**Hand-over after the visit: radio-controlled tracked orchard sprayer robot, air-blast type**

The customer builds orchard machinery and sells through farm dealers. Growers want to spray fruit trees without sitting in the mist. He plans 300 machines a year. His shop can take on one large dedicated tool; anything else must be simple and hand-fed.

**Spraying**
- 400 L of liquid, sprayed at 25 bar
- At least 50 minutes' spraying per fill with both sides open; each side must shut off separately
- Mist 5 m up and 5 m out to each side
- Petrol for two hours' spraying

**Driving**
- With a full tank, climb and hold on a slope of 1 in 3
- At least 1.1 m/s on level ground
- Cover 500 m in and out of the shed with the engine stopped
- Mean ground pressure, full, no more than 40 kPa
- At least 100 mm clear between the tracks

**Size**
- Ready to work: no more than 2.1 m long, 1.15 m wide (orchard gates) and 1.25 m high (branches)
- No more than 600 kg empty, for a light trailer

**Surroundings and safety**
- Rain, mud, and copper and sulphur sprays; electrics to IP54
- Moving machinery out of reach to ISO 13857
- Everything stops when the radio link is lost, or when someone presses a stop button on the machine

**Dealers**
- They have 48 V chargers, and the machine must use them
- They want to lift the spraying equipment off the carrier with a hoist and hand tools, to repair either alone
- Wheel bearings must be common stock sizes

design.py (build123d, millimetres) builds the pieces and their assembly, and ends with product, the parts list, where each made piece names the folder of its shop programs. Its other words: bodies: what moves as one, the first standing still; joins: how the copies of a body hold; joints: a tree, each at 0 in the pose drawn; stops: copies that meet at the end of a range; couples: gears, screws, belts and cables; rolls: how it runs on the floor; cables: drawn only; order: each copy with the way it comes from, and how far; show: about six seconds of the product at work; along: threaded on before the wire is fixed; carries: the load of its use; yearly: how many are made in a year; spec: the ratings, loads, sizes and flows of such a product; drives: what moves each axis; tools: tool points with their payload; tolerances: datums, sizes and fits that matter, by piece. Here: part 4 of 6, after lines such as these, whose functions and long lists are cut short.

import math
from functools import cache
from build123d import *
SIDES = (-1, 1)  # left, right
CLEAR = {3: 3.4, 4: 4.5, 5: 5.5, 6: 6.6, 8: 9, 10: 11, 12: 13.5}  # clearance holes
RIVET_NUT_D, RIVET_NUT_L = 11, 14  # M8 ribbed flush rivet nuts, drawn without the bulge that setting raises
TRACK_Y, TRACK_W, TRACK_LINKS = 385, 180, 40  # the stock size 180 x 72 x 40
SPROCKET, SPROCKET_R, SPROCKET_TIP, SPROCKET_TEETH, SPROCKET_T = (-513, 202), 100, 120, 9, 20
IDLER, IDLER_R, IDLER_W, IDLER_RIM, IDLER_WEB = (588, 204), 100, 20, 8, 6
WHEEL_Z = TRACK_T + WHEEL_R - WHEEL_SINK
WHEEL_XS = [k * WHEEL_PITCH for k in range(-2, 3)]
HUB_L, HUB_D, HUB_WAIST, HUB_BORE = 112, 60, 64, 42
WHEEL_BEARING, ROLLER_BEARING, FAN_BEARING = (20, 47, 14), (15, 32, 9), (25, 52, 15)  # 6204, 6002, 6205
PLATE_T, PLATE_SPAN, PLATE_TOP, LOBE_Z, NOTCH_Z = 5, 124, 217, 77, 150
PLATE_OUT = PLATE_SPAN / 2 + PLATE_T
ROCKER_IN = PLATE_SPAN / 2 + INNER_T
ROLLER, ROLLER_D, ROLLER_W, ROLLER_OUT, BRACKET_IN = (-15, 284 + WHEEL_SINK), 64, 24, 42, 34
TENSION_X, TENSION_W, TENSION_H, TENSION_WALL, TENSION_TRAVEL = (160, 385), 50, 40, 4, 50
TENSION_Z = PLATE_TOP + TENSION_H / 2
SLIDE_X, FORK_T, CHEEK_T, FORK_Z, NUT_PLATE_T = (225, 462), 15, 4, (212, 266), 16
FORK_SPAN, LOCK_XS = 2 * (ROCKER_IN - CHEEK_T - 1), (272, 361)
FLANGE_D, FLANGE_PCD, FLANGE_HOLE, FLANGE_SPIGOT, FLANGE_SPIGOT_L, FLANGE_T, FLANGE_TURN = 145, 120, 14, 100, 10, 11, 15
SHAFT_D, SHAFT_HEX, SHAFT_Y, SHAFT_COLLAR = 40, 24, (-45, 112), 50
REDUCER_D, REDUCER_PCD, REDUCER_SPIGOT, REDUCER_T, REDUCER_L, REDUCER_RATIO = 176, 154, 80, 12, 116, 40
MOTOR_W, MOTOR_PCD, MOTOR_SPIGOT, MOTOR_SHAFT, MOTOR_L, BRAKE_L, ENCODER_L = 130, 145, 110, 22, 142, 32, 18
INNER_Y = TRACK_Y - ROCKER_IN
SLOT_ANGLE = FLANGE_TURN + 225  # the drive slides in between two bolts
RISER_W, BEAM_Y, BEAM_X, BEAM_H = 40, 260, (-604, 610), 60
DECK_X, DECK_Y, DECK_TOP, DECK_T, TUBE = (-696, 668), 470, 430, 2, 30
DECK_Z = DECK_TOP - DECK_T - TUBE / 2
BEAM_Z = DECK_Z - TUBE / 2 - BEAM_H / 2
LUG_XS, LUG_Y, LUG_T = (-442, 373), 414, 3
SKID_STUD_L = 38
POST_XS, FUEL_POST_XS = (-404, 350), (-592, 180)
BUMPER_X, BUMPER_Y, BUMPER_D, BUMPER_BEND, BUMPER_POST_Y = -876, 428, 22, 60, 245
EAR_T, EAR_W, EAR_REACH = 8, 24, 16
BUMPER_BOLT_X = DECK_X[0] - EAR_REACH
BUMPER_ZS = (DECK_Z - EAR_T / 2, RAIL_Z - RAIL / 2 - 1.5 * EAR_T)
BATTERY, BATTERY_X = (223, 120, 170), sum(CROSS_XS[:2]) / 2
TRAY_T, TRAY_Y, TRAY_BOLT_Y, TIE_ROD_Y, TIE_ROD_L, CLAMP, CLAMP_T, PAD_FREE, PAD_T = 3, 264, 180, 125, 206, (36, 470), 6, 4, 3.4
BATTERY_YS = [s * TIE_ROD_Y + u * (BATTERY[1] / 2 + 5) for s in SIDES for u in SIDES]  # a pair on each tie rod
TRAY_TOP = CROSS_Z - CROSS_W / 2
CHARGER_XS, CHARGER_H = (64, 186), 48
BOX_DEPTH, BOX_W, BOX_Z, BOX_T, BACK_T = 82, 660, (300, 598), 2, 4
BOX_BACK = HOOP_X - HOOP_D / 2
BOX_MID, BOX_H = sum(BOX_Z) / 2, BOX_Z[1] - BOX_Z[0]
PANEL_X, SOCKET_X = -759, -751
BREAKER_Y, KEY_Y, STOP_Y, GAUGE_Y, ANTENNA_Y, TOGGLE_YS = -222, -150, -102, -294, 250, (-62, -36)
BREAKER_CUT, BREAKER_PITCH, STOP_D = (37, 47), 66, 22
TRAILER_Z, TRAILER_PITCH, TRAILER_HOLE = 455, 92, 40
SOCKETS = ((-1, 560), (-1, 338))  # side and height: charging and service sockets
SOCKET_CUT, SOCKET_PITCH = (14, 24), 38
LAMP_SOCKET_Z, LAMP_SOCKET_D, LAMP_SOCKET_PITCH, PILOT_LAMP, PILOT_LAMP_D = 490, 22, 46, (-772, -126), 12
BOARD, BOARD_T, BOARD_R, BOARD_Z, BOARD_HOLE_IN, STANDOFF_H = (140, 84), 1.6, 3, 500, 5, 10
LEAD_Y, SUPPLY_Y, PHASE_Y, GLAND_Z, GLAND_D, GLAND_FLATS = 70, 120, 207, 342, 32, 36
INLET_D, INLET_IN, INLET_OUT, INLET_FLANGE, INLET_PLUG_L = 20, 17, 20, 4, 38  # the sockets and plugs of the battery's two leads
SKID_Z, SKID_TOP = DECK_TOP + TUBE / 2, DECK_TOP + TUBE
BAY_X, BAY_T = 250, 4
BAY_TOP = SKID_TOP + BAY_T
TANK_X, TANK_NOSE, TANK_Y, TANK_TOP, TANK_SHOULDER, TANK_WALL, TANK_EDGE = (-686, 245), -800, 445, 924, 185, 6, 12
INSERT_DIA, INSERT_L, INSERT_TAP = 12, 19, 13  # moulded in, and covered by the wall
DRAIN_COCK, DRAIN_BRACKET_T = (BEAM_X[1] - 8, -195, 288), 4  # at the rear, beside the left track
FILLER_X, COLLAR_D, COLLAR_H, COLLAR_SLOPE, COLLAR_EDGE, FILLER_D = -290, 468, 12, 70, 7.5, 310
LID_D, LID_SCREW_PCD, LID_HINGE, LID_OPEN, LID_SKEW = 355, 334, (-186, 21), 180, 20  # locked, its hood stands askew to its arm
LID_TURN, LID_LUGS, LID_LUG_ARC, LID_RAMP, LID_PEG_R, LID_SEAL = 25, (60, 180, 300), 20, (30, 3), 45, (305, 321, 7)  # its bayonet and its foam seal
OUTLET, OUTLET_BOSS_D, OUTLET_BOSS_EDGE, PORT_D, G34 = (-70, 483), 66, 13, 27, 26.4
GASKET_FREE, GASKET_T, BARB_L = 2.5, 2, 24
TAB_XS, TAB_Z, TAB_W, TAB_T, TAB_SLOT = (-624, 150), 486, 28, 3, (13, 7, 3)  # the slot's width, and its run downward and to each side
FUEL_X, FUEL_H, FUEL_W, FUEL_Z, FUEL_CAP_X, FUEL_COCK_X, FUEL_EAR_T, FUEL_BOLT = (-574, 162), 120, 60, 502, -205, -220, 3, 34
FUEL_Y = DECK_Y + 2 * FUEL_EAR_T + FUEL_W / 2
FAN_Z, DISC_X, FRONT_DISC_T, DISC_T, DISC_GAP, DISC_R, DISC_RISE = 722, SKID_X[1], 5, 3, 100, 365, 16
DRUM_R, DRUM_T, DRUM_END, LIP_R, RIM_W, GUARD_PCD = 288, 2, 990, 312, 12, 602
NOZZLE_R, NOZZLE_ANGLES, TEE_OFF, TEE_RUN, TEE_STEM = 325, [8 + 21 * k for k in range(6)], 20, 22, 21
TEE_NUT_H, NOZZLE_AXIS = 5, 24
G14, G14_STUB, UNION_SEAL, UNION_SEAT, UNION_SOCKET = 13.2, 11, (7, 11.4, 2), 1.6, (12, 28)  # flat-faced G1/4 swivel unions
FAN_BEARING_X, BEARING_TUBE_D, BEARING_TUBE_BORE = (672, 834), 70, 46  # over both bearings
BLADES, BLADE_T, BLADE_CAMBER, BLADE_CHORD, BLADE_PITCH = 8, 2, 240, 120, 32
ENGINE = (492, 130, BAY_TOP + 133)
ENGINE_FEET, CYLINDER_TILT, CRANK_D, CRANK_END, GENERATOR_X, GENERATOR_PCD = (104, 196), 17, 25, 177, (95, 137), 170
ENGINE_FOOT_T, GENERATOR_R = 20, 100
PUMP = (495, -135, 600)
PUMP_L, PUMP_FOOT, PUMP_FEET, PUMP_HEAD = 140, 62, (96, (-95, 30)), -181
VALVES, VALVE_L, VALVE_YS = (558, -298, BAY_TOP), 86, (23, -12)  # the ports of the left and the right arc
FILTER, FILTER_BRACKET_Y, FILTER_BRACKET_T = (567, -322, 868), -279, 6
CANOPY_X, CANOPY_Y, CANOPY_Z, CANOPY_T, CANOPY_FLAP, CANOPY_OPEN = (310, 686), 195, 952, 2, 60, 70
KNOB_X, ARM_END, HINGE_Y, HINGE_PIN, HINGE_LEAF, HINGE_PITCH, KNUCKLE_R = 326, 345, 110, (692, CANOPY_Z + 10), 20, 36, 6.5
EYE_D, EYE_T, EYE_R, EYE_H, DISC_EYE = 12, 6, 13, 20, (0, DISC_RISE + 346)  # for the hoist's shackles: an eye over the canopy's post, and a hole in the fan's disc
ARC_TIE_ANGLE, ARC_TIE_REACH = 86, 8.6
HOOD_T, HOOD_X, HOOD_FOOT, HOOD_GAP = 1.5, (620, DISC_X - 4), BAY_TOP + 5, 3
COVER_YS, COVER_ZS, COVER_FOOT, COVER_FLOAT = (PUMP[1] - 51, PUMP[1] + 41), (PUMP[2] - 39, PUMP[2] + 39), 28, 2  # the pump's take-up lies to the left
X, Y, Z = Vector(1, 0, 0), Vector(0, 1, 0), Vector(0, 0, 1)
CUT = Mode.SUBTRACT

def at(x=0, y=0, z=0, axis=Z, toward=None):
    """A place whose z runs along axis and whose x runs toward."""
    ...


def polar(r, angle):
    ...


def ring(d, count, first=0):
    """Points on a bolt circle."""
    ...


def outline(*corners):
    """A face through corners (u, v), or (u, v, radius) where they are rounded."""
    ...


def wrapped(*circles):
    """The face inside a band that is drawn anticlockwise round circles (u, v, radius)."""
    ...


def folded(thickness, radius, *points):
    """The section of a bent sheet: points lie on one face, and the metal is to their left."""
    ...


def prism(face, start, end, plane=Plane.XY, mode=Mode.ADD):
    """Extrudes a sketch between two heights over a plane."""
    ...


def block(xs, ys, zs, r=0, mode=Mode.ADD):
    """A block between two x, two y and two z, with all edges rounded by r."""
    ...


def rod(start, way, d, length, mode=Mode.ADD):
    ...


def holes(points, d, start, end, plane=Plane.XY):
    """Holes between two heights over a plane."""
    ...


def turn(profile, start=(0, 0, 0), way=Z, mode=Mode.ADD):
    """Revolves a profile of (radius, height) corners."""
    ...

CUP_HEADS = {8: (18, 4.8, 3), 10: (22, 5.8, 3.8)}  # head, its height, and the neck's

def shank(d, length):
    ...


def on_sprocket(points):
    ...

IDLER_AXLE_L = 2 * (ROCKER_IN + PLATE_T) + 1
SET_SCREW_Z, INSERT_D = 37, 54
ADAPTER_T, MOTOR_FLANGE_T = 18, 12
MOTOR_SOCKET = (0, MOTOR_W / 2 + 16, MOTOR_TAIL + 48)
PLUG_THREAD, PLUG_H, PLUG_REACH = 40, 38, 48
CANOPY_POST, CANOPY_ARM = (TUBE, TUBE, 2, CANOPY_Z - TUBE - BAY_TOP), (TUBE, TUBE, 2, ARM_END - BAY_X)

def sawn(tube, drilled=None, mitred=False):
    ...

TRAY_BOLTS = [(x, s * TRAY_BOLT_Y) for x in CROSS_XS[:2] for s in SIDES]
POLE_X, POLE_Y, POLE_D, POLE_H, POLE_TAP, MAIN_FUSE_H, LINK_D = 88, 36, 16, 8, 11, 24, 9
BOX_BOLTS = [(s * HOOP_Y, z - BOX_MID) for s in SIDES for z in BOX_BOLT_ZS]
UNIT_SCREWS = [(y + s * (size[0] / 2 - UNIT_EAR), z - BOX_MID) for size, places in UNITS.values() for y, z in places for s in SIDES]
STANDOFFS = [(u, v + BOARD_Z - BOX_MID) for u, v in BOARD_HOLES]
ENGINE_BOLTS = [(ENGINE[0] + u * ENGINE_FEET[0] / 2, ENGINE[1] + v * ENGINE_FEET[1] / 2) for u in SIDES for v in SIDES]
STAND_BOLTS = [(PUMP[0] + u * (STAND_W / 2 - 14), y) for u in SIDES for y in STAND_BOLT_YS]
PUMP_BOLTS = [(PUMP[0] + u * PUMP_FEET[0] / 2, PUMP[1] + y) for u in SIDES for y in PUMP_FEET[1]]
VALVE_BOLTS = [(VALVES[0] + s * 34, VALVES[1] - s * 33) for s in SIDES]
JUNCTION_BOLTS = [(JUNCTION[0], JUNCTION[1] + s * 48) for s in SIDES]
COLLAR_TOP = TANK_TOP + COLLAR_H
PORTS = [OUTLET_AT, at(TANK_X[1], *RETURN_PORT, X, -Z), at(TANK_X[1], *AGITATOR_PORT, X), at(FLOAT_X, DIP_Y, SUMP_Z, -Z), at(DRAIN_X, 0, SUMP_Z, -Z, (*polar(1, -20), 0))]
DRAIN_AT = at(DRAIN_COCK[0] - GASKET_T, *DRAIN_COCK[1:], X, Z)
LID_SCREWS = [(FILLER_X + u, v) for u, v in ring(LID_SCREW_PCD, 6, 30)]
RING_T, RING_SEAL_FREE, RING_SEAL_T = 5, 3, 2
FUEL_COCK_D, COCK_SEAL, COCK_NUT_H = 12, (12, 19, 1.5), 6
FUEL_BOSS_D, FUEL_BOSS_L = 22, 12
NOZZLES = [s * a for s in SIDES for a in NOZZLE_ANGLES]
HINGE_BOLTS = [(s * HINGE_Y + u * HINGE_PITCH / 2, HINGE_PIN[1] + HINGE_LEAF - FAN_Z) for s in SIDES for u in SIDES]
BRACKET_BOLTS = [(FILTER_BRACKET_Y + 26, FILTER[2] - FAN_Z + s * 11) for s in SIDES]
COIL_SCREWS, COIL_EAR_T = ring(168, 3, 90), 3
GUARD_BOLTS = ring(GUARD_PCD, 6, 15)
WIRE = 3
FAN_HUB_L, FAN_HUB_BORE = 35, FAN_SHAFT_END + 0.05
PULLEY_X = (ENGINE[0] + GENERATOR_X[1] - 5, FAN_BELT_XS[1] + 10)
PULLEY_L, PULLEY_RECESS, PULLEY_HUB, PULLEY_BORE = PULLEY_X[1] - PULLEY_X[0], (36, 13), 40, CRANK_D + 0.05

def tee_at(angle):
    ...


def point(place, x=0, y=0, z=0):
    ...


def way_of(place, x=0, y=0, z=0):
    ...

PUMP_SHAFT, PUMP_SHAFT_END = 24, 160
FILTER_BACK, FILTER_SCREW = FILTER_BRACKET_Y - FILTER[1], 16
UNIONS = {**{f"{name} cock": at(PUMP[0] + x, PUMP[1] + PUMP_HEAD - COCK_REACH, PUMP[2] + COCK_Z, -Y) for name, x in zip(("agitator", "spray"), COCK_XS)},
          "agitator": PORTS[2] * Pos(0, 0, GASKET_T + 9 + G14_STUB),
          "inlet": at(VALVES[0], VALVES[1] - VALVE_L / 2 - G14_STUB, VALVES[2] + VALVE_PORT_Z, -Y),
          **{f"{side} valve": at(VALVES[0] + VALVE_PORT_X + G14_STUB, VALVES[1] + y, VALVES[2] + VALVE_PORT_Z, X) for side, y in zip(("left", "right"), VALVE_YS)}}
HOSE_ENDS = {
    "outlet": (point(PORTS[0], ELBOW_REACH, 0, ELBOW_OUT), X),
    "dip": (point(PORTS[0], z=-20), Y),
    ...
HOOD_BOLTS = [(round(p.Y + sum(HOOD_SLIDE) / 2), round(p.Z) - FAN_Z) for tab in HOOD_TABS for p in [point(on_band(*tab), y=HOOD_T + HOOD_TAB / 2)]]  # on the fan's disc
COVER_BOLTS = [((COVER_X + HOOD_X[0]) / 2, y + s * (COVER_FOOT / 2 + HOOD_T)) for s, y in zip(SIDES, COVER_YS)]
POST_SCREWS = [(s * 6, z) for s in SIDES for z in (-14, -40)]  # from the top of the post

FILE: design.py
@cache
def make_post_plate():
    """Under the canopy's arm; drawn from the top of the post."""
    with BuildPart() as piece:
        prism(outline((-TUBE / 2, -56, 3), (TUBE, -52), (95, -18, 3), (95, 0, 3), (-TUBE / 2, 0, 3)), -CANOPY_T, 0, Plane.XZ)
        holes(POST_SCREWS, CLEAR[4], -CANOPY_T, 0, Plane.XZ)
    return piece.part


@cache
def make_canopy_arm():
    return sawn(CANOPY_ARM, "canopy arm")


@cache
def make_lifting_eye():
    with BuildPart() as piece:
        prism(wrapped((-EYE_R, 0, 0), (EYE_R, 0, 0), (0, EYE_H, EYE_R)), -EYE_T / 2, EYE_T / 2, Plane.XZ)
        holes([(0, EYE_H)], EYE_D, -EYE_T, EYE_T, Plane.XZ)
    return piece.part


LEAF_BOLTS = [(HINGE_PIN[0] - HINGE_LEAF - 2, y) for y, _ in HINGE_BOLTS]


@cache
def make_canopy():
    """Drawn in the robot's x and y, from its underside."""
    (front, rear), (out, down) = CANOPY_X, polar(CANOPY_FLAP, 45)
    with BuildPart() as piece:
        prism(folded(CANOPY_T, 4, (-CANOPY_Y - out, -down), (-CANOPY_Y, 0), (CANOPY_Y, 0), (CANOPY_Y + out, -down)), front, rear, Plane.YZ)
        for s in SIDES:
            nose = outline((front, s * 10), (front + 58, s * CANOPY_FLAP, 90), (front + 120, s * CANOPY_FLAP), (front + 120, s * 90), (front, s * 90))
            prism(nose, -5, 5, Plane((0, s * CANOPY_Y, 0), x_dir=X, z_dir=(0, s, 1)), CUT)
        holes(LEAF_BOLTS, CLEAR[6], 0, CANOPY_T)
        holes([(KNOB_X, 0)], 10, 0, CANOPY_T)
    return piece.part


def hinge_leaf(fixed):
    """One leaf of a 60 torque hinge, about its pin along y; the fixed one stands on the fan's disc."""
    face = DISC_X - HINGE_PIN[0]
    with BuildPart() as piece:
        if fixed:
            block((face - 3, face), (-30, 30), (-2, HINGE_LEAF + 10))
            for s in SIDES:
                prism(wrapped((0, 0, KNUCKLE_R), (face - 1, -2, 0), (face - 1, 8, 0)), s * 15.2, s * 30, Plane.XZ)
            rod((0, -15.2, 0), Y, 2 * KNUCKLE_R + 0.6, 30.4, CUT)
            rod((0, -30, 0), Y, 5, 60)
            holes([(s * HINGE_PITCH / 2, HINGE_LEAF) for s in SIDES], CLEAR[6], 0, face, Plane.YZ)
        else:
            z = CANOPY_Z + CANOPY_T - HINGE_PIN[1]
            block((-HINGE_LEAF - 12, -6), (-30, 30), (z, z + 3))
            prism(wrapped((0, 0, KNUCKLE_R), (-12, z + 3, 0), (-6, z + 0.5, 0)), -15, 15, Plane.XZ)
            prism(outline((0, 0), (face - 3, 3), (face - 3, 16), (-10.5, 10)).rotate(Axis.Z, CANOPY_OPEN), -10, 10, Plane.XZ)  # open, this lug lies on the fixed leaf
            rod((0, -30, 0), Y, 5.1, 60, CUT)
            holes([(-HINGE_LEAF - 2, s * HINGE_PITCH / 2) for s in SIDES], CLEAR[6], z, z + 3)
    return piece.part


@cache
def make_fixed_leaf():
    return hinge_leaf(True)


@cache
def make_moving_leaf():
    return hinge_leaf(False)


KNOB_STUD = 14


@cache
def make_canopy_knob():
    with BuildPart() as piece:
        turn([(0, 0), (9, 0), (9, 14), (16, 20), (30, 24), (30, 42, 5), (0, 43)])
        holes(ring(70, 7), 20, 14, 44)
        shank(8, KNOB_STUD)
    return piece.part


# Places of the copies: the left side first

def across(xz, s, out=0, way=1):
    """A place on a transverse axis of side s, out from the track's middle, with z outward or inward."""
    return at(xz[0], s * (TRACK_Y + out), xz[1], Y * (s * way))


def on_fan(x, u=0, v=0, way=X):
    return at(x, u, FAN_Z + v, way, Y)


def in_box(y, z, off=0):
    return at(BOX_BACK - BACK_T - off, y, z, -X, -Y)


def on_panel(y):
    return at(PANEL_X, y, BOX_Z[1])


def on_end(side, z):
    return at(SOCKET_X, side * BOX_W / 2, z, Y * side, X * -side)


def up(height):
    return Pos(0, 0, height)


def behind(grip):
    """From a screw's head to the nut on the other side of the work."""
    return at(0, 0, -grip, -Z)


WHEELS = [(x, WHEEL_Z) for x in WHEEL_XS]
HUBS = [(xz, s) for s in SIDES for xz in (*WHEELS, IDLER)]
HUB_BEARINGS = [across(xz, s, e * (HUB_L / 2 - WHEEL_BEARING[2]), e) for xz, s in HUBS for e in SIDES]
ROLLER_BEARINGS = [across(ROLLER, s, out) for s in SIDES for out in (ROLLER_OUT, ROLLER_OUT + ROLLER_W - ROLLER_BEARING[2])]
FAN_BEARINGS = [on_fan(FAN_BEARING_X[0]), on_fan(FAN_BEARING_X[1] - FAN_BEARING[2])]
AXLE_SEATS = [across(xz, s, e * (ROCKER_IN + PLATE_T if xz == WHEELS[4] else face), e) for s in SIDES for xz in WHEELS for e, face in zip(SIDES, (ROCKER_IN, PLATE_OUT))]
IDLER_ENDS = [across(IDLER, s, e * IDLER_AXLE_L / 2, e) for s in SIDES for e in SIDES]
LOCK_NUTS = [across((x, TENSION_Z), s, TENSION_W / 2) for s in SIDES for x in LOCK_XS]
TENSION_SCREW_L = 160
DRIVES = [at(SPROCKET[0], s * INNER_Y, SPROCKET[1], Y * s, X * -s) for s in SIDES]
MOTOR_PLUGS = [at(*point(place, *MOTOR_SOCKET), Z, Vector(-1, s * 0.4, 0).normalized()) for place, s in zip(DRIVES, SIDES)]
FLANGES = [across(SPROCKET, s, PLATE_OUT) * Rot(0, 0, angle) for s, angle in zip(SIDES, (FLANGE_TURN, -FLANGE_TURN - 90))]
FLANGE_BOLTS = [place * Rot(0, 0, 90 * k) * Pos(0, FLANGE_PCD / 2, FLANGE_T) for place in FLANGES for k in range(4)]
SET_SCREWS = [place * at(*polar(SHAFT_D / 2 + 8, a), SET_SCREW_Z, (*polar(1, a), 0), Z) for place in FLANGES for a in (0, 120)]
REDUCER_SCREWS = [across(p, s, -ROCKER_IN - REDUCER_T, -1) for s in SIDES for p in on_sprocket(ring(REDUCER_PCD, 4, FLANGE_TURN))]
MOTOR_SCREWS = [place * at(*p, -REDUCER_L - MOTOR_FLANGE_T, -Z) for place in DRIVES for p in ring(MOTOR_PCD, 4, 45)]
BUMPER_EARS = [at(BUMPER_BOLT_X, s * BUMPER_Y, z - EAR_T / 2) for z in BUMPER_ZS for s in SIDES]
TRAY_FEET = [at(x, y, TRAY_TOP, -Z) for x, y in TRAY_BOLTS]
BATTERIES = [at(BATTERY_X, y, TRAY_TOP, Z, X * (-1) ** k) for k, y in enumerate(BATTERY_YS)]
BATTERY_TOP = TRAY_TOP + BATTERY[2]
BOX_SCREWS = [at(DECK_X[0], y, BOX_MID + z, X) for y, z in BOX_BOLTS]
INLETS = [at(BOX_BACK, s * SUPPLY_Y, GLAND_Z, X) for s in SIDES]  # plus and minus
SOCKET_SCREWS = [on_end(side, z) * Pos(0, s * SOCKET_PITCH / 2, 3) for side, z in SOCKETS for s in SIDES] + [on_end(1, LAMP_SOCKET_Z) * Pos(s * LAMP_SOCKET_PITCH / 2, 0, 3) for s in SIDES] + [on_panel(BREAKER_Y + s * BREAKER_PITCH / 2) * up(3) for s in SIDES]
TRAILER_SCREWS = [on_end(-1, TRAILER_Z) * Pos(0, s * TRAILER_PITCH / 2, 4) for s in SIDES]
TAB_FEET = [at(x, s * DECK_Y, DECK_Z, Y * s) for s in SIDES for x in TAB_XS]
FUEL_FEET = [at(x, DECK_Y, FUEL_Z + s * FUEL_BOLT, Y) for x in FUEL_POST_XS for s in SIDES]
FUEL_COCK_AT = at(FUEL_COCK_X, FUEL_Y, FUEL_Z - FUEL_H / 2 - FUEL_BOSS_L, -Z)
CHARGER_FEET = [at(x, BEAM_Y, BEAM_Z - BEAM_H / 2, -Z) for x in CHARGER_XS]
SKID_FEET = [at(x, s * LUG_Y, DECK_TOP - DECK_T) for s in SIDES for x in LUG_XS]
PORT_NUTS = [*(place * behind(TANK_WALL) for place in PORTS), DRAIN_AT * behind(DRAIN_BRACKET_T - GASKET_T)]
LID_AT = at(FILLER_X, 0, COLLAR_TOP + RING_SEAL_T)
LID_NUTS = [at(x, y, COLLAR_TOP - TANK_WALL, -Z) for x, y in LID_SCREWS]
FAN_MID = sum(FAN_BEARING_X) / 2
SHAFT_ENDS = [on_fan(FAN_BEARING_X[0] - FAN_HUB_L, way=-X), on_fan(FAN_BEARING_X[1] + FAN_HUB_L), at(PULLEY_X[1] - PULLEY_RECESS[1], *ENGINE[1:], X)]
NOZZLE_UNIONS = [tee_at(a) * up(TEE_STEM) for a in NOZZLES]
ARC_TIE_AT = tee_at(ARC_TIE_ANGLE) * Pos(0, 1.3, -TEE_OFF)
GUARD_SCREWS = [on_fan(DRUM_END + DISC_T + WIRE, *p) for p in GUARD_BOLTS]
DISC_SCREWS = [on_fan(DISC_X - t, *p, way=-X) for points, t in ((HINGE_BOLTS, 3), (BRACKET_BOLTS, FILTER_BRACKET_T)) for p in points]
POST_TOP = at(BAY_X + TUBE / 2, TUBE / 2, CANOPY_Z - TUBE)
LEAF_SCREWS = [at(x, y, CANOPY_Z + CANOPY_T + 3) for x, y in LEAF_BOLTS]
ENGINE_AT, CRANK_AT, PUMP_AT, PUMP_CRANK_AT, FILTER_AT = at(*ENGINE), at(*ENGINE, X), at(*PUMP), at(*PUMP, X), at(*FILTER)
ENGINE_SCREWS = [at(x, y, SKID_TOP, -Z) for x, y in ENGINE_BOLTS]
ENGINE_SEATS = [place * behind(BAY_T + ENGINE_FOOT_T + HOOD_T * (place.position.X > ENGINE[0])) for place in ENGINE_SCREWS]
HOOD_SCREWS = [at(*p, COVER_ZS[0] + HOOD_T) for p in COVER_BOLTS] + [on_fan(DISC_X - HOOD_T, *p, way=-X) for p in HOOD_BOLTS]
STAND_SCREWS = [at(x, y, SKID_TOP, -Z) for x, y in STAND_BOLTS]
BAY_SCREWS = [at(x, y, BAY_TOP + 4) for x, y in VALVE_BOLTS + JUNCTION_BOLTS]
CLIPS = [at(*(HOSE_ENDS[end][0] + HOSE_ENDS[end][1] * 4), HOSE_ENDS[end][1], HOSE_ENDS[end][1].cross(side).normalized()) for end, side in
         (("outlet", Z), ("filter in", Z), ("filter out", X), ("suction", Z), ("dip", X), ("sump", Z), ("drain", Z), ("regulator", Z), ("return", Y))]


def copies(name, *numbers):
    return [f"{name}-{k}" for k in numbers]


def batch(name, size, k=0):
    """The k-th run of so many copies."""
    return copies(name, *range(k * size + 1, (k + 1) * size + 1))


def firsts(*names):
    return [f"{name}-1" for name in names]


def put(names, way=None, travel=60, **more):
    step = {"put": [names] if isinstance(names, str) else names, **more}
    return {**step, "from": list(Vector(way).normalized()), "travel": travel} if way is not None else step


def fasten(name, places, numbers=None, travel=40, back=False, then=()):
    """Steps that bring screws or nuts in along their own axes; then: the further moves of their way, outward."""
    ways = {f"{name}-{k}": way_of(places[k - 1], z=-1 if back else 1) for k in numbers or range(1, len(places) + 1)}
    return [put(copy, path=[list(move) for move in (way * travel, *then)]) if then else put(copy, way, travel) for copy, way in ways.items()]


def bolt_up(bolt, nut, places, numbers=None, travel=40, then=()):
    return fasten(bolt, places, numbers, travel) + fasten(nut, places, numbers, 20, True, then)


def group(name, steps, way, travel, **more):
    return [{"group": name, "steps": steps}, put("@" + name, way, travel, **more)]


def thread(d, pitch, start, end, male=False):
    return {"male": male, "d": d, "pitch": pitch, "from": list(start), "to": list(end)}


def z_thread(d, pitch, start, end, male=False):
    return thread(d, pitch, (0, 0, start), (0, 0, end), male)


def stub_threads(owner, *names):
    """The male threads under unions, in the place of the piece that has them."""
    places = [owner.inverse() * UNIONS[name] for name in names]
    return [thread(G14, G14_PITCH, point(place, z=-G14_STUB), place.position, True) for place in places]


def made(material, finish, *names, **more):
    return {name: {"folder": name.lower().replace(" ", "_"), "material": material, "finish": finish, **more} for name in names}


def standard(size, *names, finish="zinc steel", **more):
    return {name: {"bought": size, "finish": finish, **more} for name in names}


def unit(bought, *parts):
    """A bought unit and its parts: name, material, finish, grams and threads."""
    return {name: {"bought": bought, "material": material, "finish": finish, "grams": grams, **({"threads": list(threads)} if threads else {})} for name, material, finish, grams, *threads in parts}


def cup_bolt(name, d, pitch, length, grams):
    return unit(f"cup square bolt ISO 8678 M{d} x {length}, 8.8", (name, C45, ZINC, grams, z_thread(d, pitch, -CUP_HEADS[d][2], -length, True)))


def hinge(name, point_on_axis, axis, on="frame", **more):
    return {"name": name, "type": "hinge", "on": on, "moves": name, "at": list(point_on_axis), "axis": list(axis), **more}


def pairs(first, seconds, how):
    return [[first, second, how] for second in seconds]


S235, S355, C45, DC01, SPRING_STEEL = "mild steel S235", "structural steel S355", "steel C45", "steel DC01", "spring steel"
BLACK, RED, ZINC, GOLD, ALU = "#16171a paint", "#d81410 paint", "zinc steel", "yellow zinc steel", "aluminium A380"
PLASTIC, ORANGE, BLACK_ZINC = "#1b1c20 plastic", "#f2501c plastic", "black zinc steel"
STAINLESS = {"finish": "stainless steel", "material": "stainless steel 304"}
BEARING_STEEL = {"finish": "steel", "material": "bearing steel 100Cr6"}
SIDE_NAMES = ("left", "right")
G34_PITCH, G14_PITCH = 1.814, 1.337
UNION_THREAD = z_thread(G14, G14_PITCH, 2 - G14_STUB, UNION_SEAT)
GEARMOTOR = "brushless motor 48 V 1800 W 3000 rpm, 4700 at most, with encoder and a spring brake of 5 N m with varistor and spring-return hand release"

PIECES = {
    **made(S235, BLACK, "Outer plate", "Inner plate", "Frame cap", "Cap web", "Rocker plate", "Idler web", "Idler rim", "Tension tube", "Roller bracket",
           "Cross member", "Riser", "Beam", "Deck side", "Deck end", "Joist", "Deck sheet", "Fuel guard", "Tank rail", "Rail stay", "Drain bracket", "Box foot", "Side rail", "Rail post", "Fuel post", "Nose hoop", "Hoop sleeve", "Nose plate", "Bumper bar", "Bumper post", "Bumper ear", "Rail ear",
           "Battery tray", "Battery clamp", "Post plate", "Fuel tank", "Fuel end", "Pump stand", "Filter bracket", "Impeller web", "Impeller rim", "Fan blade"),
    **made(S235, RED, "Skid side", "Skid cross", "Skid lug", "Rear disc", "Guide vane", "Floor vane", "Drum", "Drum lip", "Drum rim", "Bolt keeper", "Canopy post", "Canopy arm", "Lifting eye"),
    **made(S235, ZINC, "Axle sleeve", "Tank tab", "End washer"),
    **made(S235, BLACK, "Nut plate", threads=[z_thread(16, 2, 0, NUT_PLATE_T)]),
    **made(S235, BLACK, "Box back", threads=[thread(d, pitch, (-BACK_T, *p), (0, *p)) for points, d, pitch in ((UNIT_SCREWS, 4, 0.7), (STANDOFFS, 3, 0.5)) for p in points]),
    **made(S235, RED, "Bay plate", threads=[thread(5, 0.8, (*p, 0), (*p, -BAY_T)) for p in VALVE_BOLTS + JUNCTION_BOLTS]),
    **made(S235, RED, "Front disc", threads=[thread(d, pitch, (*p, 0), (*p, FRONT_DISC_T)) for points, d, pitch in ((COIL_SCREWS, 5, 0.8), (HOOD_BOLTS, 6, 1)) for p in points]),
    **made(S235, BLACK, "Filler neck", threads=[z_thread(36, 2, 24, 10, True)]),
    **made(S235, BLACK, "Fuel boss", threads=[z_thread(FUEL_COCK_D, 1.75, 0, FUEL_BOSS_L)]),
    **made(S355, BLACK, "Wheel hub", "Impeller boss", "Roller stub", "Fork cheek", "Fork back", "Tension slide"), **made(S355, RED, "Bearing tube"),
    **made(S355, "steel", "Sprocket shaft"),  # coated with its sprocket, but journal and hexagon are masked
    **made(C45, ZINC, "Pivot pin", "Idler axle", "Wheel axle", "Rocker axle", "Axle collar", "Rocker sleeve", "Tab sleeve", "Carrier roller", "Fan shaft"), **made(C45, "blackened steel", "Engine pulley"),
    **made("wear steel 450 HB", BLACK, "Sprocket"),
    **made(DC01, "#3b3d42 paint", "Wheel dish"), **made(DC01, BLACK, "Box body", "Box lid", "Canopy", "Hood band", "Hood front", "Shaft cover", "Belt apron"), **made(DC01, RED, "Air cone"),
    **made("HDPE", "#ee1c14 plastic", "Tank"), **made("FR4", "green", "Control board"),
    **standard("BEARING 6204-2RS", "Wheel bearing inner", "Wheel bearing outer", **BEARING_STEEL), **standard("BEARING 6002-2RS", "Roller bearing inner", "Roller bearing outer", **BEARING_STEEL),
    **standard("BEARING 6205-2RS", "Fan bearing inner", "Fan bearing outer", **BEARING_STEEL),
    **standard("ISO4017 M16x160", "Tension screw", finish=BLACK_ZINC), **standard("ISO4035 M16", "Tension nut", finish=BLACK_ZINC), **standard("ISO4035 M14", "Axle nut, thread lock"), **standard("ISO7089 M14", "Axle washer"),
    **standard("ISO4017 M12x30", "Pivot bolt, thread lock"), **standard("ISO4017 M12x25", "Idler bolt, thread lock"), **standard("ISO4017 M12x20", "Lock bolt, thread lock"), **standard("ISO4032 M12", "Weld nut", finish=BLACK),
    **standard("ISO4017 M10x35", "Flange bolt", finish="steel"), **standard("ISO4762 M10x30", "Reducer screw, thread lock"), **standard("ISO4032 M10", "Reducer nut", finish=BLACK),
    **standard("ISO7040 M10", "Flange nut", "Engine nut", "Roller nut"), **standard("ISO7089 M10", "Flange washer", "Engine washer"),
    **standard("ISO4762 M8x25", "Motor screw, thread lock"), **standard("ISO4762 M8x45", "Generator screw, thread lock"), **standard("ISO4026 M8x8", "Set screw, thread lock", "Pulley screw, thread lock", finish="blackened steel"),
    **standard("ISO4017 M8x30", "Bumper bolt", finish=GOLD), **standard("ISO4017 M8x20", "End bolt, thread lock"), **standard(f"ROD M8x{SKID_STUD_L}", "Skid stud, thread lock"), **standard("ISO4017 M8x16", "Tray bolt, thread lock", "Controller bolt, thread lock", "Pump bolt, thread lock"),
    **standard("ISO4017 M8x16", "Tab bolt, thread lock", "Fuel bolt, thread lock", finish=GOLD), **standard("ISO4017 M6x16", "Trailer bolt", finish=GOLD),
    **standard("ISO7040 M8", "Bumper nut", "Stand nut", "Skid nut", "Tie rod nut"), **standard(f"ROD M8x{TIE_ROD_L}", "Tie rod"), **standard("ISO7089 M8", "Stand washer", "Skid washer"),
    **standard("ISO4017 M6x35", "Box bolt"), **standard("ISO4017 M6x16", "Guard bolt", "Leaf bolt"), **standard("ISO4017 M6x20", "Disc bolt", "Filter bolt"),
    **cup_bolt("Engine bolt", 10, 1.5, 40, 36), **cup_bolt("Stand bolt", 8, 1.25, 25, 16),
    **standard("ISO7040 M6", "Box nut", "Guard nut", "Disc nut", "Leaf nut", "Trailer nut"),
    **standard("ISO7380 M5x10", "Coil screw, thread lock", "Bay screw, nylon patch"), **standard("TAPPING 4.2x9.5", "Front screw", finish="blackened steel"), **standard("TAPPING 4.2x9.5", "Post screw"), **standard("ISO7045 M4x8", "Unit screw, nylon patch"), **standard("ISO7045 M4x12", "Socket screw"), **standard("ISO10511 M4", "Socket nut"), **standard("ISO7045 M3x6", "Board screw, thread lock"),
    **standard("ISO7380 M5x25", "Lid screw", **STAINLESS), **standard("ISO7089 M5", "Lid washer", **STAINLESS), **standard("ISO7040 M5", "Lid nut", **STAINLESS),
    **standard("ISO4035 M20x1.5", "Large panel nut"), **standard("ISO4035 M16x1.5", "Small panel nut"), **standard("ISO4035 M6x0.75", "Toggle nut"),
    **unit("sealed toggle switch 12 V 5 A", ("Toggle switch", "PBT-GF30 V0", "chrome", 8, z_thread(6, 0.75, 0, 6, True))),
    **unit("wide washer ISO 7093 M12", ("Idler washer", S235, ZINC, 22), ("Pivot washer", S235, ZINC, 22)), **unit("heavy washer DIN 7349 M8", ("Tab washer", S235, ZINC, 9)), **unit("heavy washer DIN 7349 M10", ("Roller washer", S235, GOLD, 12)),
    **unit("parallel key DIN 6885 A 8 x 7 x 22", ("Key", C45, "steel", 9)),
    **unit("flush rivet nut M8", ("Rivet nut", S235, ZINC, 5, z_thread(8, 1.25, 0, -RIVET_NUT_L))),
    **unit("blind knurled mould-in insert M8, 12 x 19", ("Tank insert", "brass C360", "brass", 11, z_thread(8, 1.25, 0, -INSERT_TAP))),
    **unit("hexagon standoff M3 x 10", ("Standoff", "brass C360", "brass", 2, z_thread(3, 0.5, 0, -5, True), z_thread(3, 0.5, STANDOFF_H, 3))),
    **unit("rubber track 180 x 72 x 40, steel cord", ("Track", "rubber NR", "#232427 rubber", 27000)),
    **unit("flange bearing unit UCFC208, sealed", ("Flange housing", "cast iron", "#3d5a4c paint", 1400),
           ("Flange insert", "bearing steel 100Cr6", "steel", 600, *(thread(8, 1.25, (*polar(INSERT_D / 2, a), SET_SCREW_Z), (*polar(SHAFT_D / 2, a), SET_SCREW_Z)) for a in (0, 120)))),
    **unit("planetary reducer 40:1, 450 N m, sealed", ("Reducer case", "ductile iron", BLACK, 7500, *(thread(8, 1.25, (*p, -REDUCER_L), (*p, ADAPTER_T - REDUCER_L)) for p in ring(MOTOR_PCD, 4, 45))),
           ("Reducer output", "alloy steel 42CrMo4", "steel", 3400), ("Reducer input", "alloy steel 42CrMo4", "steel", 350)),
    **unit(GEARMOTOR, ("Motor case", ALU, "aluminium", 2300, thread(PLUG_THREAD, 1.5, MOTOR_SOCKET, Vector(MOTOR_SOCKET) + Y * 14, True)), ("Motor stator", "electrical steel M400-50A", "copper", 4100), ("Motor rotor", C45, "steel", 3000),
           ("Motor brake", S235, "blackened steel", 1600), ("Motor encoder", ALU, BLACK, 150)),
    **unit("keyed motor plug M40 x 1.5, 3 poles, 70 A lasting", ("Motor plug", "zinc", "nickel", 320, z_thread(PLUG_THREAD, 1.5, 2, 14))),
    **unit("lead battery 12 V 45 Ah, 6-EVF-45", ("Battery", "ABS", "#12616b plastic", 12600, *(thread(6, 1, (s * POLE_X, POLE_Y, BATTERY[2] + POLE_H), (s * POLE_X, POLE_Y, BATTERY[2] + POLE_H - POLE_TAP)) for s in SIDES))),
    **unit("twin bolt-down fuse 58 V, 175 A and 80 A, on its holder", ("Main fuse", "PBT-GF30 V0", "red plastic", 130)),
    **unit("terminal fuse 58 V, 300 A, covered", ("Pole fuse", "PBT-GF30 V0", "red plastic", 90, z_thread(6, 1, 0, 2 - POLE_TAP, True))),
    **unit("keyed battery panel socket M20 x 1.5, one pole, 200 A, IP67", ("Battery socket", "PA6-GF30 V0", PLASTIC, 55, z_thread(INLET_D, 1.5, 0, -INLET_IN, True))),
    **unit("keyed battery plug for 25 mm2, one pole, 200 A, finger-safe, latching", ("Battery plug", "PA6-GF30 V0", PLASTIC, 45)),

    **unit("battery current sensor 200 A for the minus pole, covered", ("Battery sensor", "PBT-GF30 V0", PLASTIC, 90, z_thread(6, 1, 0, 2 - POLE_TAP, True))),
    **unit("terminal boot 16, for cable 9", ("Pole boot", "rubber EPDM", "black rubber", 6)), **unit("rubber strip 36 x 4", ("Battery pad", "rubber EPDM", "black rubber", 60)),
    **unit("self-adhesive foam tape 40 x 5", ("Pack strip", "foam", "black rubber", 14)), **unit("self-adhesive foam tape 20 x 12", ("Battery spacer", "foam", "black rubber", 3)),
    **unit("starter-generator controller 48 V 60 A, 200 A a phase for starting, with input for a battery current sensor", ("Generator controller", ALU, "aluminium", 750)),
    **unit("brushless motor driver 48 V 100 A, 80 V at most, field-oriented, with field weakening, brake output, speed ramp and separate current limits for forward, backward and braking", ("Motor driver", ALU, "aluminium", 850)),
    **unit("DC converter 48 V to 12 V 15 A", ("Converter", ALU, "aluminium", 200)),
    **unit("DC contactor 100 A, 200 A for 3 min, coil 12 V 6 W", ("Contactor", "PBT-GF30 V0", PLASTIC, 300)),
    **unit("aluminium-clad resistor 220 ohm 25 W", ("Precharge resistor", ALU, "aluminium", 16)),
    **unit("force-guided safety relay in its socket, three normally open contacts of 60 V DC 1 A, coil 12 V 0.4 W", ("Stop relay", "PBT-GF30 V0", "#f0b81c plastic", 70)),
    **unit("tilt sensor, two axes, 45 degrees, 5 V 10 mA, pulse output", ("Tilt sensor", "PBT-GF30 V0", PLASTIC, 30)),
    **unit("fuse holder 58 V, two ways, with blade fuses of 30 A and 10 A", ("Fuse holder", "PBT-GF30 V0", PLASTIC, 80)),
    **unit("fuse holder 32 V with a minus bar, two ways, with blade fuses of 3 A", ("Socket fuses", "PBT-GF30 V0", PLASTIC, 80)),
    **unit("radio receiver 2.4 GHz, PPM, with aerial socket", ("Receiver", "ABS", PLASTIC, 25)),
    **unit("panel antenna 2.4 GHz", ("Antenna", "ASA", "light grey plastic", 20, z_thread(16, 1.5, 0, -13, True))),
    **unit("DC circuit breaker 2 x 63 A, poles in parallel, with gasket", ("Breaker", "PBT-GF30 V0", "#e8eaee plastic", 240)),
    **unit("key switch 60 V 10 A", ("Key switch", "zinc", "#77797f plastic", 70, z_thread(20, 1.5, 0, -16, True))),
    **unit("emergency stop button 22, latching, two normally closed contacts of 10 A", ("Stop button", "PC V0", "red plastic", 45, z_thread(STOP_D, 1, 0, -16, True))),
    **unit("panel nut M22 x 1", ("Stop nut", "brass C360", "nickel", 10, z_thread(STOP_D, 1, 0, 5))),
    **unit("battery gauge 48 V", ("Battery gauge", "PC", "#9fb0c4 plastic", 25, z_thread(20, 1.5, 0, -16, True))),
    **unit("panel socket XT90E, 45 A", ("Charging socket", "PA6-GF30 V0", "#f58a14 plastic", 20)), **unit("panel socket, two poles, 10 A", ("Service socket", "PA6-GF30 V0", PLASTIC, 20)),
    **unit("round panel socket 12 V 10 A, with cap", ("Lamp socket", "PA6-GF30 V0", PLASTIC, 22)),
    **unit("sealed pilot lamp 12 V, M12 x 0.75", ("Pilot lamp", "PC V0", "red plastic", 6, z_thread(PILOT_LAMP_D, 0.75, 0, -12, True))), **unit("panel nut M12 x 0.75", ("Lamp nut", "brass C360", "nickel", 3, z_thread(PILOT_LAMP_D, 0.75, 0, 3))),
    **unit("trailer socket, 7 poles, ISO 1185", ("Trailer socket", ALU, "aluminium", 170)), **unit("trailer plug, 7 poles, ISO 1185", ("Trailer plug", ALU, "aluminium", 150)),
    **unit("cable gland M32 x 1.5, IP68, with an insert for up to four leads", ("Cable gland", "brass C360", "nickel", 90, z_thread(GLAND_D, 1.5, 0, -12, True))),
    **unit("toothed lock nut M32 x 1.5", ("Gland nut", "brass C360", "nickel", 14, z_thread(GLAND_D, 1.5, 0, 5))),
    **unit("grommet 30 x 4", ("Bay grommet", "rubber EPDM", "black rubber", 4)), **unit("grommet 30 x 2", ("Deck grommet", "rubber EPDM", "black rubber", 4)),
    **unit("slit grommet 20 x 1.5", ("Hose grommet", "rubber EPDM", "black rubber", 2)), **unit("grommet 11 x 1.5", ("Apron grommet", "rubber EPDM", "black rubber", 1)),
    **unit("hexagon flange bolt DIN 6921 M6 x 10, 8.8", ("Hood bolt, nylon patch", C45, ZINC, 7, z_thread(6, 1, 0, -10, True))), **standard("CLINCH M6", "Apron nut"),
    **unit("round tube plug 20", ("Hoop plug", "LDPE", PLASTIC, 2)), **unit("square tube plug 20", ("Rail plug", "LDPE", PLASTIC, 2)), **unit("tube plug 60 x 40", ("Beam plug", "LDPE", PLASTIC, 9)),
    **unit("square tube plug 30", ("Skid plug", "LDPE", "#d81410 plastic", 4)),
    **unit("self-adhesive foam tape 10 x 5", ("Box seal", "foam", "black rubber", 8)), **unit("cable tie 4.8", ("Cable tie", "PA6", "white plastic", 1), ("Arc tie", "PA6", "white plastic", 0.5)), **unit("cable tie 4.8 x 300", ("Harness tie", "PA6", PLASTIC, 2)),
    **unit("junction box IP65 with terminals and a flyback diode 10 A", ("Junction box", "ASA", PLASTIC, 140)),
    **unit("hinged bayonet tank lid 355, with ring, seal and a two-way breather that relieves at 15 mbar", ("Lid seal", "foam", "black rubber", 8),
           ("Lid ring", "PP", PLASTIC, 330), ("Lid", "PP", "#2b2d33 plastic", 750), ("Lid arm", "PP", "#fa5a16 plastic", 180)),
    **unit("foam ring gasket 355 x 3", ("Lid gasket", "foam", "black rubber", 12)),
    **unit("basket strainer 300", ("Basket strainer", "PP", "white plastic", 320)),
    **unit("tank elbow G3/4 for hose 19, with a tail inside", ("Outlet elbow", "brass CW617N", "brass", 290, z_thread(G34, G34_PITCH, 0, -20, True))),
    **unit("tank elbow G3/4 for hose 19", ("Drain elbow", "brass CW617N", "brass", 270, z_thread(G34, G34_PITCH, 0, -20, True))),
    **unit("tank elbow G3/4 for hose 13", ("Return elbow", "brass CW617N", "brass", 230, z_thread(G34, G34_PITCH, 0, -20, True))),
    **unit("agitator jet G3/4, bore 2, 9 L/min at 25 bar", ("Agitator", "brass CW617N", "brass", 220, z_thread(G34, G34_PITCH, 0, -20, True), *stub_threads(PORTS[2], "agitator"))),
    **unit("upright float switch G3/4, level sensor, with a sealed plug", ("Float switch", "PP", PLASTIC, 40, z_thread(G34, G34_PITCH, 0, -20, True))),
    **unit("bulkhead drain cock G3/4, with two tails for hose 19", ("Drain cock", "brass CW617N", "nickel", 260, z_thread(G34, G34_PITCH, 0, -20, True))),
    **unit("back nut G3/4", ("Port nut", "PP", PLASTIC, 4, z_thread(G34, G34_PITCH, 0, 8))), **unit("flat gasket G3/4 x 2.5", ("Port gasket", "rubber EPDM", "black rubber", 1)),
    **unit("vented fuel cap M36 x 2, with roll-over valve", ("Fuel cap", "PA6", PLASTIC, 30, z_thread(36, 2, 0, -13))),
    **unit("fuel cock M12", ("Fuel cock", "zinc", "chrome", 60, z_thread(FUEL_COCK_D, 1.75, 8.5, -FUEL_BOSS_L, True))),
    **unit("thread seal washer M12, steel with NBR lip", ("Cock seal", S235, ZINC, 2)), **standard("ISO4035 M12", "Cock nut"),
    **unit("wire fan guard 600", ("Fan guard", S235, BLACK, 1600)), **unit("bare wire finger guard 576, gaps of 8", ("Throat guard", S235, RED, 850)),
    "Circlip": {"bought": "internal circlip DIN 472 52 x 2", "material": SPRING_STEEL, "finish": "blackened steel", "grams": 8, "flexible": True},
    **unit("electromagnetic clutch pulley 12 V 48 W, 60 N m, 2 x SPA 140", ("Clutch coil", S235, "blackened steel", 900), ("Clutch pulley", S235, "blackened steel", 2300)),
    **unit("cogged V belt XPA 732", ("Fan belt", "rubber CR", "black rubber", 80)), **unit("cogged V belt XPA 957", ("Pump belt", "rubber CR", "black rubber", 105)),
    **unit("hose tee G1/4, crimped", ("Nozzle tee", "brass CW617N", "nickel", 85, z_thread(G14, G14_PITCH, 0, TEE_STEM, True))),
    **unit("hose elbow G1/4, crimped", ("Nozzle elbow", "brass CW617N", "nickel", 65, z_thread(G14, G14_PITCH, 0, TEE_STEM, True))),
    **unit("lock nut G1/4", ("Tee nut", "brass CW617N", "nickel", 5, z_thread(G14, G14_PITCH, 0, TEE_NUT_H))),
    **unit("hollow cone spray nozzle, 0.5 L/min, with G1/4 swivel nut and seal", ("Nozzle", "brass CW617N", "brass", 95, thread(15, 1, (0, 22, NOZZLE_AXIS), (0, 34, NOZZLE_AXIS), True)), ("Nozzle nut", "brass CW617N", "brass", 15, UNION_THREAD),
           ("Nozzle seal", "rubber EPDM", "black rubber", 0.2), ("Nozzle cap", "brass CW617N", "nickel", 18, z_thread(15, 1, 26, 34))),
    **unit("swaged hose tail for 8 x 13, 100 bar, with G1/4 swivel nut and seal", ("Hose tail", "brass CW617N", "nickel", 26), ("Union nut", "brass CW617N", "brass", 15, UNION_THREAD), ("Union seal", "rubber EPDM", "black rubber", 0.2)),
    **unit("pressure hose 8 x 13, 60 bar", *((name, "rubber EPDM", "black rubber", grams) for name, grams in (("Ring hose", 12), ("Agitator hose", 45), ("Valve hose", 35), ("Left hose", 35), ("Right hose", 95)))),
    **unit("spiral suction hose 19 x 26", ("Tank hose", "TPE", ORANGE, 270), ("Suction hose", "TPE", ORANGE, 160), ("Dip hose", "TPE", ORANGE, 110), ("Drain hose", "TPE", ORANGE, 140)), **unit("spiral hose 13 x 18", ("Return hose", "TPE", ORANGE, 70)),
    **unit("hose clip 26", ("Large clip", "stainless steel 304", "stainless steel", 12)), **unit("hose clip 18", ("Small clip", "stainless steel 304", "stainless steel", 10)),
    **unit("petrol engine 192F, 459 cm3, 10.5 kW 3600 rpm, with muffler heat shield, throttle servo, pulse fuel pump, change-over fuel cock and an ignition relay that stops it without 12 V",
           ("Engine block", ALU, "aluminium", 17500, *(thread(8, 1.25, (GENERATOR_X[0], *p), (GENERATOR_X[0] - 20, *p)) for p in ring(GENERATOR_PCD, 4, 45))),
           ("Crankshaft", "ductile iron", "steel", 8000, z_thread(8, 1.25, CRANK_END, CRANK_END - 24)), ("Engine shroud", DC01, BLACK, 2200), ("Engine tank", DC01, BLACK, 1700), ("Muffler", DC01, "#2d2f35 paint", 1700), ("Muffler shield", DC01, "#2d2f35 paint", 700),
           ("Air cleaner", "PP", "#2d2f35 plastic", 700), ("Carburettor", ALU, "aluminium", 550), ("Valve cover", DC01, "chrome", 220), ("Ignition box", "PP", "#f0b81c plastic", 250), ("Fuel pump", "PA6", PLASTIC, 70),
           ("Fuel selector", "zinc", "chrome", 45)),
    **unit("permanent magnet starter-generator 56 V 3 kW, with Hall sensors", ("Generator stator", ALU, "#1c8a34 paint", 4200), ("Generator rotor", S235, "steel", 2600)),
    **unit("plunger pump unit 30 L/min 2.5 MPa, with regulator and gauge",
           ("Pump case", "cast iron", "#a5141c paint", 4800, *(thread(8, 1.25, (x - PUMP[0], y - PUMP[1], -PUMP_FOOT), (x - PUMP[0], y - PUMP[1], 16 - PUMP_FOOT)) for x, y in PUMP_BOLTS)),
           ("Pump crank", C45, "steel", 1700), ("Pump head", "brass CW617N", "brass", 3200, *stub_threads(PUMP_AT, "agitator cock", "spray cock")), ("Air chamber", "stainless steel 304", "stainless steel", 350), ("Regulator", "brass CW617N", "chrome", 330),
           ("Regulator knob", "PA6", "red plastic", 35), ("Pressure gauge", "stainless steel 304", "stainless steel", 110), ("Agitator lever", "PA6", "red plastic", 3), ("Spray lever", "PA6", "red plastic", 3)),
    **unit("V pulley SPA 200 with a plain web, bore 24", ("Pump pulley", "cast iron", BLACK, 2200, thread(8, 1.25, (0, 22, 129), (0, PUMP_SHAFT / 2, 129)))),
    **unit("twin solenoid section valve G1/4, normally shut, 12 V 2 x 18 W, 40 bar", ("Section valves", "brass CW617N", PLASTIC, 1100, *stub_threads(at(*VALVES), "inlet", "left valve", "right valve"))),
    **unit("line filter 3/4, 80 mesh", ("Filter head", "PP", PLASTIC, 210, *(thread(6, 1, (s * FILTER_SCREW, FILTER_BACK, 0), (s * FILTER_SCREW, FILTER_BACK - 16, 0)) for s in SIDES)),
           ("Filter bowl", "copolyester", "clear", 110), ("Filter screen", "PP", "#d8524a plastic", 20)),
    **unit("torque hinge 60, 4 N m, with a stop at 70 degrees", ("Fixed leaf", "zinc", BLACK, 55), ("Moving leaf", "zinc", BLACK, 45)),
    **unit("star knob 60 with M8 stud", ("Canopy knob", "PA6", "#fa7a14 plastic", 60, z_thread(8, 1.25, 0, -KNOB_STUD, True))),
}

ENGINE_PARTS = firsts("Engine block", "Crankshaft", "Engine shroud", "Engine tank", "Muffler", "Muffler shield", "Air cleaner", "Carburettor", "Valve cover", "Ignition box", "Fuel pump", "Fuel selector")
PUMP_PARTS = firsts("Pump case", "Pump crank", "Pump head", "Air chamber", "Regulator", "Regulator knob", "Pressure gauge", "Agitator lever", "Spray lever")
PIVOT_BOLT, IDLER_BOLT, MOTOR_SCREW, END_BOLT = (f"{name}, thread lock" for name in ("Pivot bolt", "Idler bolt", "Motor screw", "End bolt"))
BODIES, JOINS, JOINTS, COUPLES, SIDE_FRAMES, SIDE_STEPS = {"frame": []}, [], [], [], [], []

for k, (s, side) in enumerate(zip(SIDES, SIDE_NAMES)):
    def own(*names):
        return [f"{name}-{k + 1}" for name in names]

    def wheel_set(i):
        """Steps that press the bearings into hub i of this side."""
        n = 6 * k + i
        return [put([f"Wheel bearing {r}-{2 * n + j + 1}" for r in ("inner", "outer")], Y * (s * e), 30) for j, e in enumerate(SIDES)]

    out, y = Y * s, s * TRACK_Y
    track, sprocket, shaft, cap, slide, tube, screw = own("Track", "Sprocket", "Sprocket shaft", "Frame cap", "Tension slide", "Tension tube", "Tension screw")
    for i, xz in enumerate((*WHEELS, IDLER)):
        n, name = 6 * k + i, f"{side} wheel {i + 1}" if i < 5 else f"{side} idler"
        hub, tread = f"Wheel hub-{n + 1}", batch("Wheel dish", 2, 5 * k + i) if i < 5 else own("Idler rim", "Idler web")
        BODIES[name] = [hub, *tread, *batch("Wheel bearing outer", 2, n)]
        JOINS += pairs(hub, tread if i < 5 else tread[1:], "weld") + pairs(hub, batch("Wheel bearing outer", 2, n), "press")
        JOINTS += [hinge(name, (xz[0], y, xz[1]), -Y, "frame" if i < 5 else f"{side} slide")]
        COUPLES += [{"follows": name, "drive": f"{side} sprocket", "between": [tread[0], sprocket], "belt": track}]
    BODIES |= {f"{side} sprocket": [sprocket, shaft, *own("Reducer output", "Flange insert"), *batch("Set screw, thread lock", 2, k)],
               f"{side} rotor": own("Motor rotor", "Reducer input"),
               f"{side} roller": own("Carrier roller") + batch("Roller bearing outer", 2, k),
               f"{side} slide": own("Tension slide", "Fork back", "Idler axle") + batch("Fork cheek", 2, k) + batch("Axle sleeve", 2, k) + batch("Wheel bearing inner", 2, 6 * k + 5) + batch("Idler washer", 2, k) + batch(IDLER_BOLT, 2, k),
               f"{side} screw": own("Tension screw", "Tension nut")}
    JOINTS[-6:-6] = [hinge(f"{side} sprocket", (SPROCKET[0], y, SPROCKET[1]), -Y), hinge(f"{side} rotor", (SPROCKET[0], s * (INNER_Y - REDUCER_L), SPROCKET[1]), -Y),
                     hinge(f"{side} roller", point(across(ROLLER, s, ROLLER_OUT + ROLLER_W / 2)), -Y),
                     {"name": f"{side} screw", "type": "screw", "on": "frame", "moves": f"{side} screw", "at": [TENSION_X[0], y, TENSION_Z], "axis": [1, 0, 0], "pitch": 2, "range": [-180 * (SLIDE_X[0] - TENSION_X[0] + NUT_PLATE_T + 1), 0], "comes_out": True},
                     # Screw and slide go 20 further out as the track settles
                     {"name": f"{side} slide", "type": "slide", "on": "frame", "moves": f"{side} slide", "at": [SLIDE_X[0], y, TENSION_Z], "axis": [1, 0, 0], "range": [-TENSION_TRAVEL, 0],
                      "after": {f"{side} screw": -180 * TENSION_TRAVEL}, "holds_by": [f"Lock bolt, thread lock-{2 * k + 1}", slide]}]
    COUPLES += [{"follows": f"{side} rotor", "drive": f"{side} sprocket", "ratio": REDUCER_RATIO, "between": own("Reducer input", "Reducer output"), "unit": True},
                {"follows": f"{side} roller", "drive": f"{side} sprocket", "between": [*own("Carrier roller"), sprocket], "belt": track}]
    JOINS += (pairs(cap, own("Outer plate", "Inner plate", "Tension tube", "Roller bracket"), "weld") + pairs(tube, own("Nut plate") + batch("Weld nut", 2, k), "weld")
              + pairs(*own("Fork back"), [slide, *batch("Fork cheek", 2, k)], "weld") + pairs(*own("Inner plate"), batch("Cross member", 3) + batch("Reducer nut", 4, k), "weld") + pairs(*own("Outer plate"), batch("Flange bolt", 4, k), "weld")
              + [[*own("Roller bracket", "Roller stub"), "weld"], [*own("Idler web", "Idler rim"), "weld"], [sprocket, shaft, "weld"]]
              + [[web, plate, "weld"] for web in batch("Cap web", 2, k) for plate in own("Frame cap", "Outer plate", "Inner plate")]
              + pairs(*own("Carrier roller"), batch("Roller bearing outer", 2, k), "press"))
    SIDE_FRAMES += [[put(cap), put(batch("Cap web", 2, k), -Z, 30), *group(f"{side} inner side", [put(own("Inner plate")), put(batch("Reducer nut", 4, k), out, 20)], -out, 30),
                     *group(f"{side} outer side", [put(own("Outer plate")), put(batch("Flange bolt", 4, k), -out, 40)], out, 30), put(tube, Z), put(own("Nut plate"), -X, 30), put(batch("Weld nut", 2, k), out, 30),
                     *group(f"{side} bracket", [put(own("Roller bracket")), put(own("Roller stub"), out, 30)], Z, 60)]]
    steps = group(f"{side} carrier", [put(own("Carrier roller")), *(put([f"Roller bearing {r}-{2 * k + j + 1}" for r in ("inner", "outer")], out * e, 20) for j, e in enumerate(SIDES))], out, 60)
    steps += [put(own("Roller washer"), out, 25), put(own("Roller nut"), out, 25), put(own("Pivot pin"), -Z, 120)]
    for i in range(5):
        n, axle = 5 * k + i, f"Wheel axle-{4 * k + i + 1}" if i < 4 else f"Rocker axle-{k + 1}"
        sleeves = batch("Axle collar", 2, 4 * k + i) if i < 4 else batch("Rocker sleeve", 2, k)
        if i == 4:
            fork = [put(own("Fork back")), put(slide, -X, 30), *(put(f"Fork cheek-{2 * k + j + 1}", out * e, 20) for j, e in enumerate(SIDES))]
            idler = [put(f"Wheel hub-{6 * k + 6}"), put(own("Idler web"), out, 80), put(own("Idler rim"), out, 80), *wheel_set(5)]
            fork += [*group(f"{side} idler wheel", idler, X, 150), put(batch("Axle sleeve", 2, k), X, 130), put(own("Idler axle"), out, 160)]
            steps += group(f"{side} push screw", [put(screw), put(own("Tension nut"), X, 100)], -X, 90) + group(f"{side} fork", fork, X, 200) + [put(batch("Lock bolt, thread lock", 2, k), out, 40), put(own("Pivot washer"), out, 20)]
            for j, e in enumerate(SIDES):
                steps += [put(f"Rocker plate-{2 * k + j + 1}", out * e, 20), put(copies(PIVOT_BOLT, 2 * k + j + 1), out * e, 45), put(f"Idler washer-{2 * k + j + 1}", out * e, 20), put(copies(IDLER_BOLT, 2 * k + j + 1), out * e, 40)]
        wheel = [put(f"Wheel hub-{6 * k + i + 1}"), *(put(f"Wheel dish-{2 * n + j + 1}", out * e, 45) for j, e in enumerate(SIDES)), *wheel_set(i), put(axle, out, 160), *(put(c, out * e, 45) for c, e in zip(sleeves, SIDES))]
        steps += group(f"{side} road wheel {i + 1}", wheel, -Z, 130) + [put(f"{name}-{2 * n + j + 1}", out * e, 30) for name in ("Axle washer", "Axle nut, thread lock") for j, e in enumerate(SIDES)]
    gearmotor = [put(own("Reducer case", "Reducer output", "Reducer input")), put(own("Motor case", "Motor stator", "Motor rotor", "Motor brake", "Motor encoder"), -out, 50), put(batch(MOTOR_SCREW, 4, k), -out, 40),
                 *group(f"{side} toothed wheel", [put(shaft), put(sprocket, out, 140)], out, 90)]
    slot_way = Vector(*polar(260, SLOT_ANGLE))
    steps += group(f"{side} gearmotor", gearmotor, None, 0, path=[list(-out * (PLATE_T + 1)), [slot_way.X, 0, slot_way.Y]])
    steps += [*fasten("Reducer screw, thread lock", REDUCER_SCREWS, [4 * k + 2], then=[Z * 40, X * -120]), *fasten("Reducer screw, thread lock", REDUCER_SCREWS, (4 * k + 1, 4 * k + 3, 4 * k + 4)),
              put(own("Motor plug"), Z, 20), put(own("Flange housing", "Flange insert"), out, 70), put(batch("Flange washer", 4, k), out, 20),
              put(batch("Flange nut", 4, k), out, 25), *fasten("Set screw, thread lock", SET_SCREWS, (2 * k + 1, 2 * k + 2), 14)]
    SIDE_STEPS += steps

BODIES |= {"crank": firsts("Crankshaft", "Generator rotor", "Engine pulley") + ["End washer-3", f"{END_BOLT}-3"],
           "fan": firsts("Fan shaft", "Clutch pulley", "Impeller boss", "Impeller web", "Impeller rim") + batch("Fan blade", BLADES) + [c for name in ("Key", "End washer", END_BOLT, "Fan bearing inner") for c in batch(name, 2)],
           "pump": firsts("Pump crank", "Pump pulley", "Pulley screw, thread lock"),
           "lid": firsts("Lid arm"),
           "lid lock": firsts("Lid", "Lid seal"),
           "canopy": ["Canopy-1", *batch("Moving leaf", 2), *batch("Leaf bolt", 4), *batch("Leaf nut", 4)],
           "knob": ["Canopy knob-1"]}
KNOB_TURNS = 12 * 360
JOINTS += [hinge("crank", ENGINE, X), hinge("fan", (FAN_MID, 0, FAN_Z), X), hinge("pump", PUMP, X),
           hinge("lid", point(LID_AT, LID_HINGE[0], 0, LID_HINGE[1]), -Y, range=[0, LID_OPEN], holds_by="hand", after={"lid lock": LID_TURN}),
           hinge("lid lock", LID_AT.position, Z, "lid", range=[0, LID_TURN], holds_by=firsts("Lid seal", "Lid ring")),
           {"name": "knob", "type": "screw", "on": "frame", "moves": "knob", "at": [KNOB_X, 0, CANOPY_Z], "axis": [0, 0, 1], "pitch": 1.25, "range": [0, KNOB_TURNS], "comes_out": True},
           hinge("canopy", (HINGE_PIN[0], 0, HINGE_PIN[1]), Y, range=[0, CANOPY_OPEN], holds_by=firsts("Fixed leaf", "Moving leaf"), after={"knob": KNOB_TURNS})]
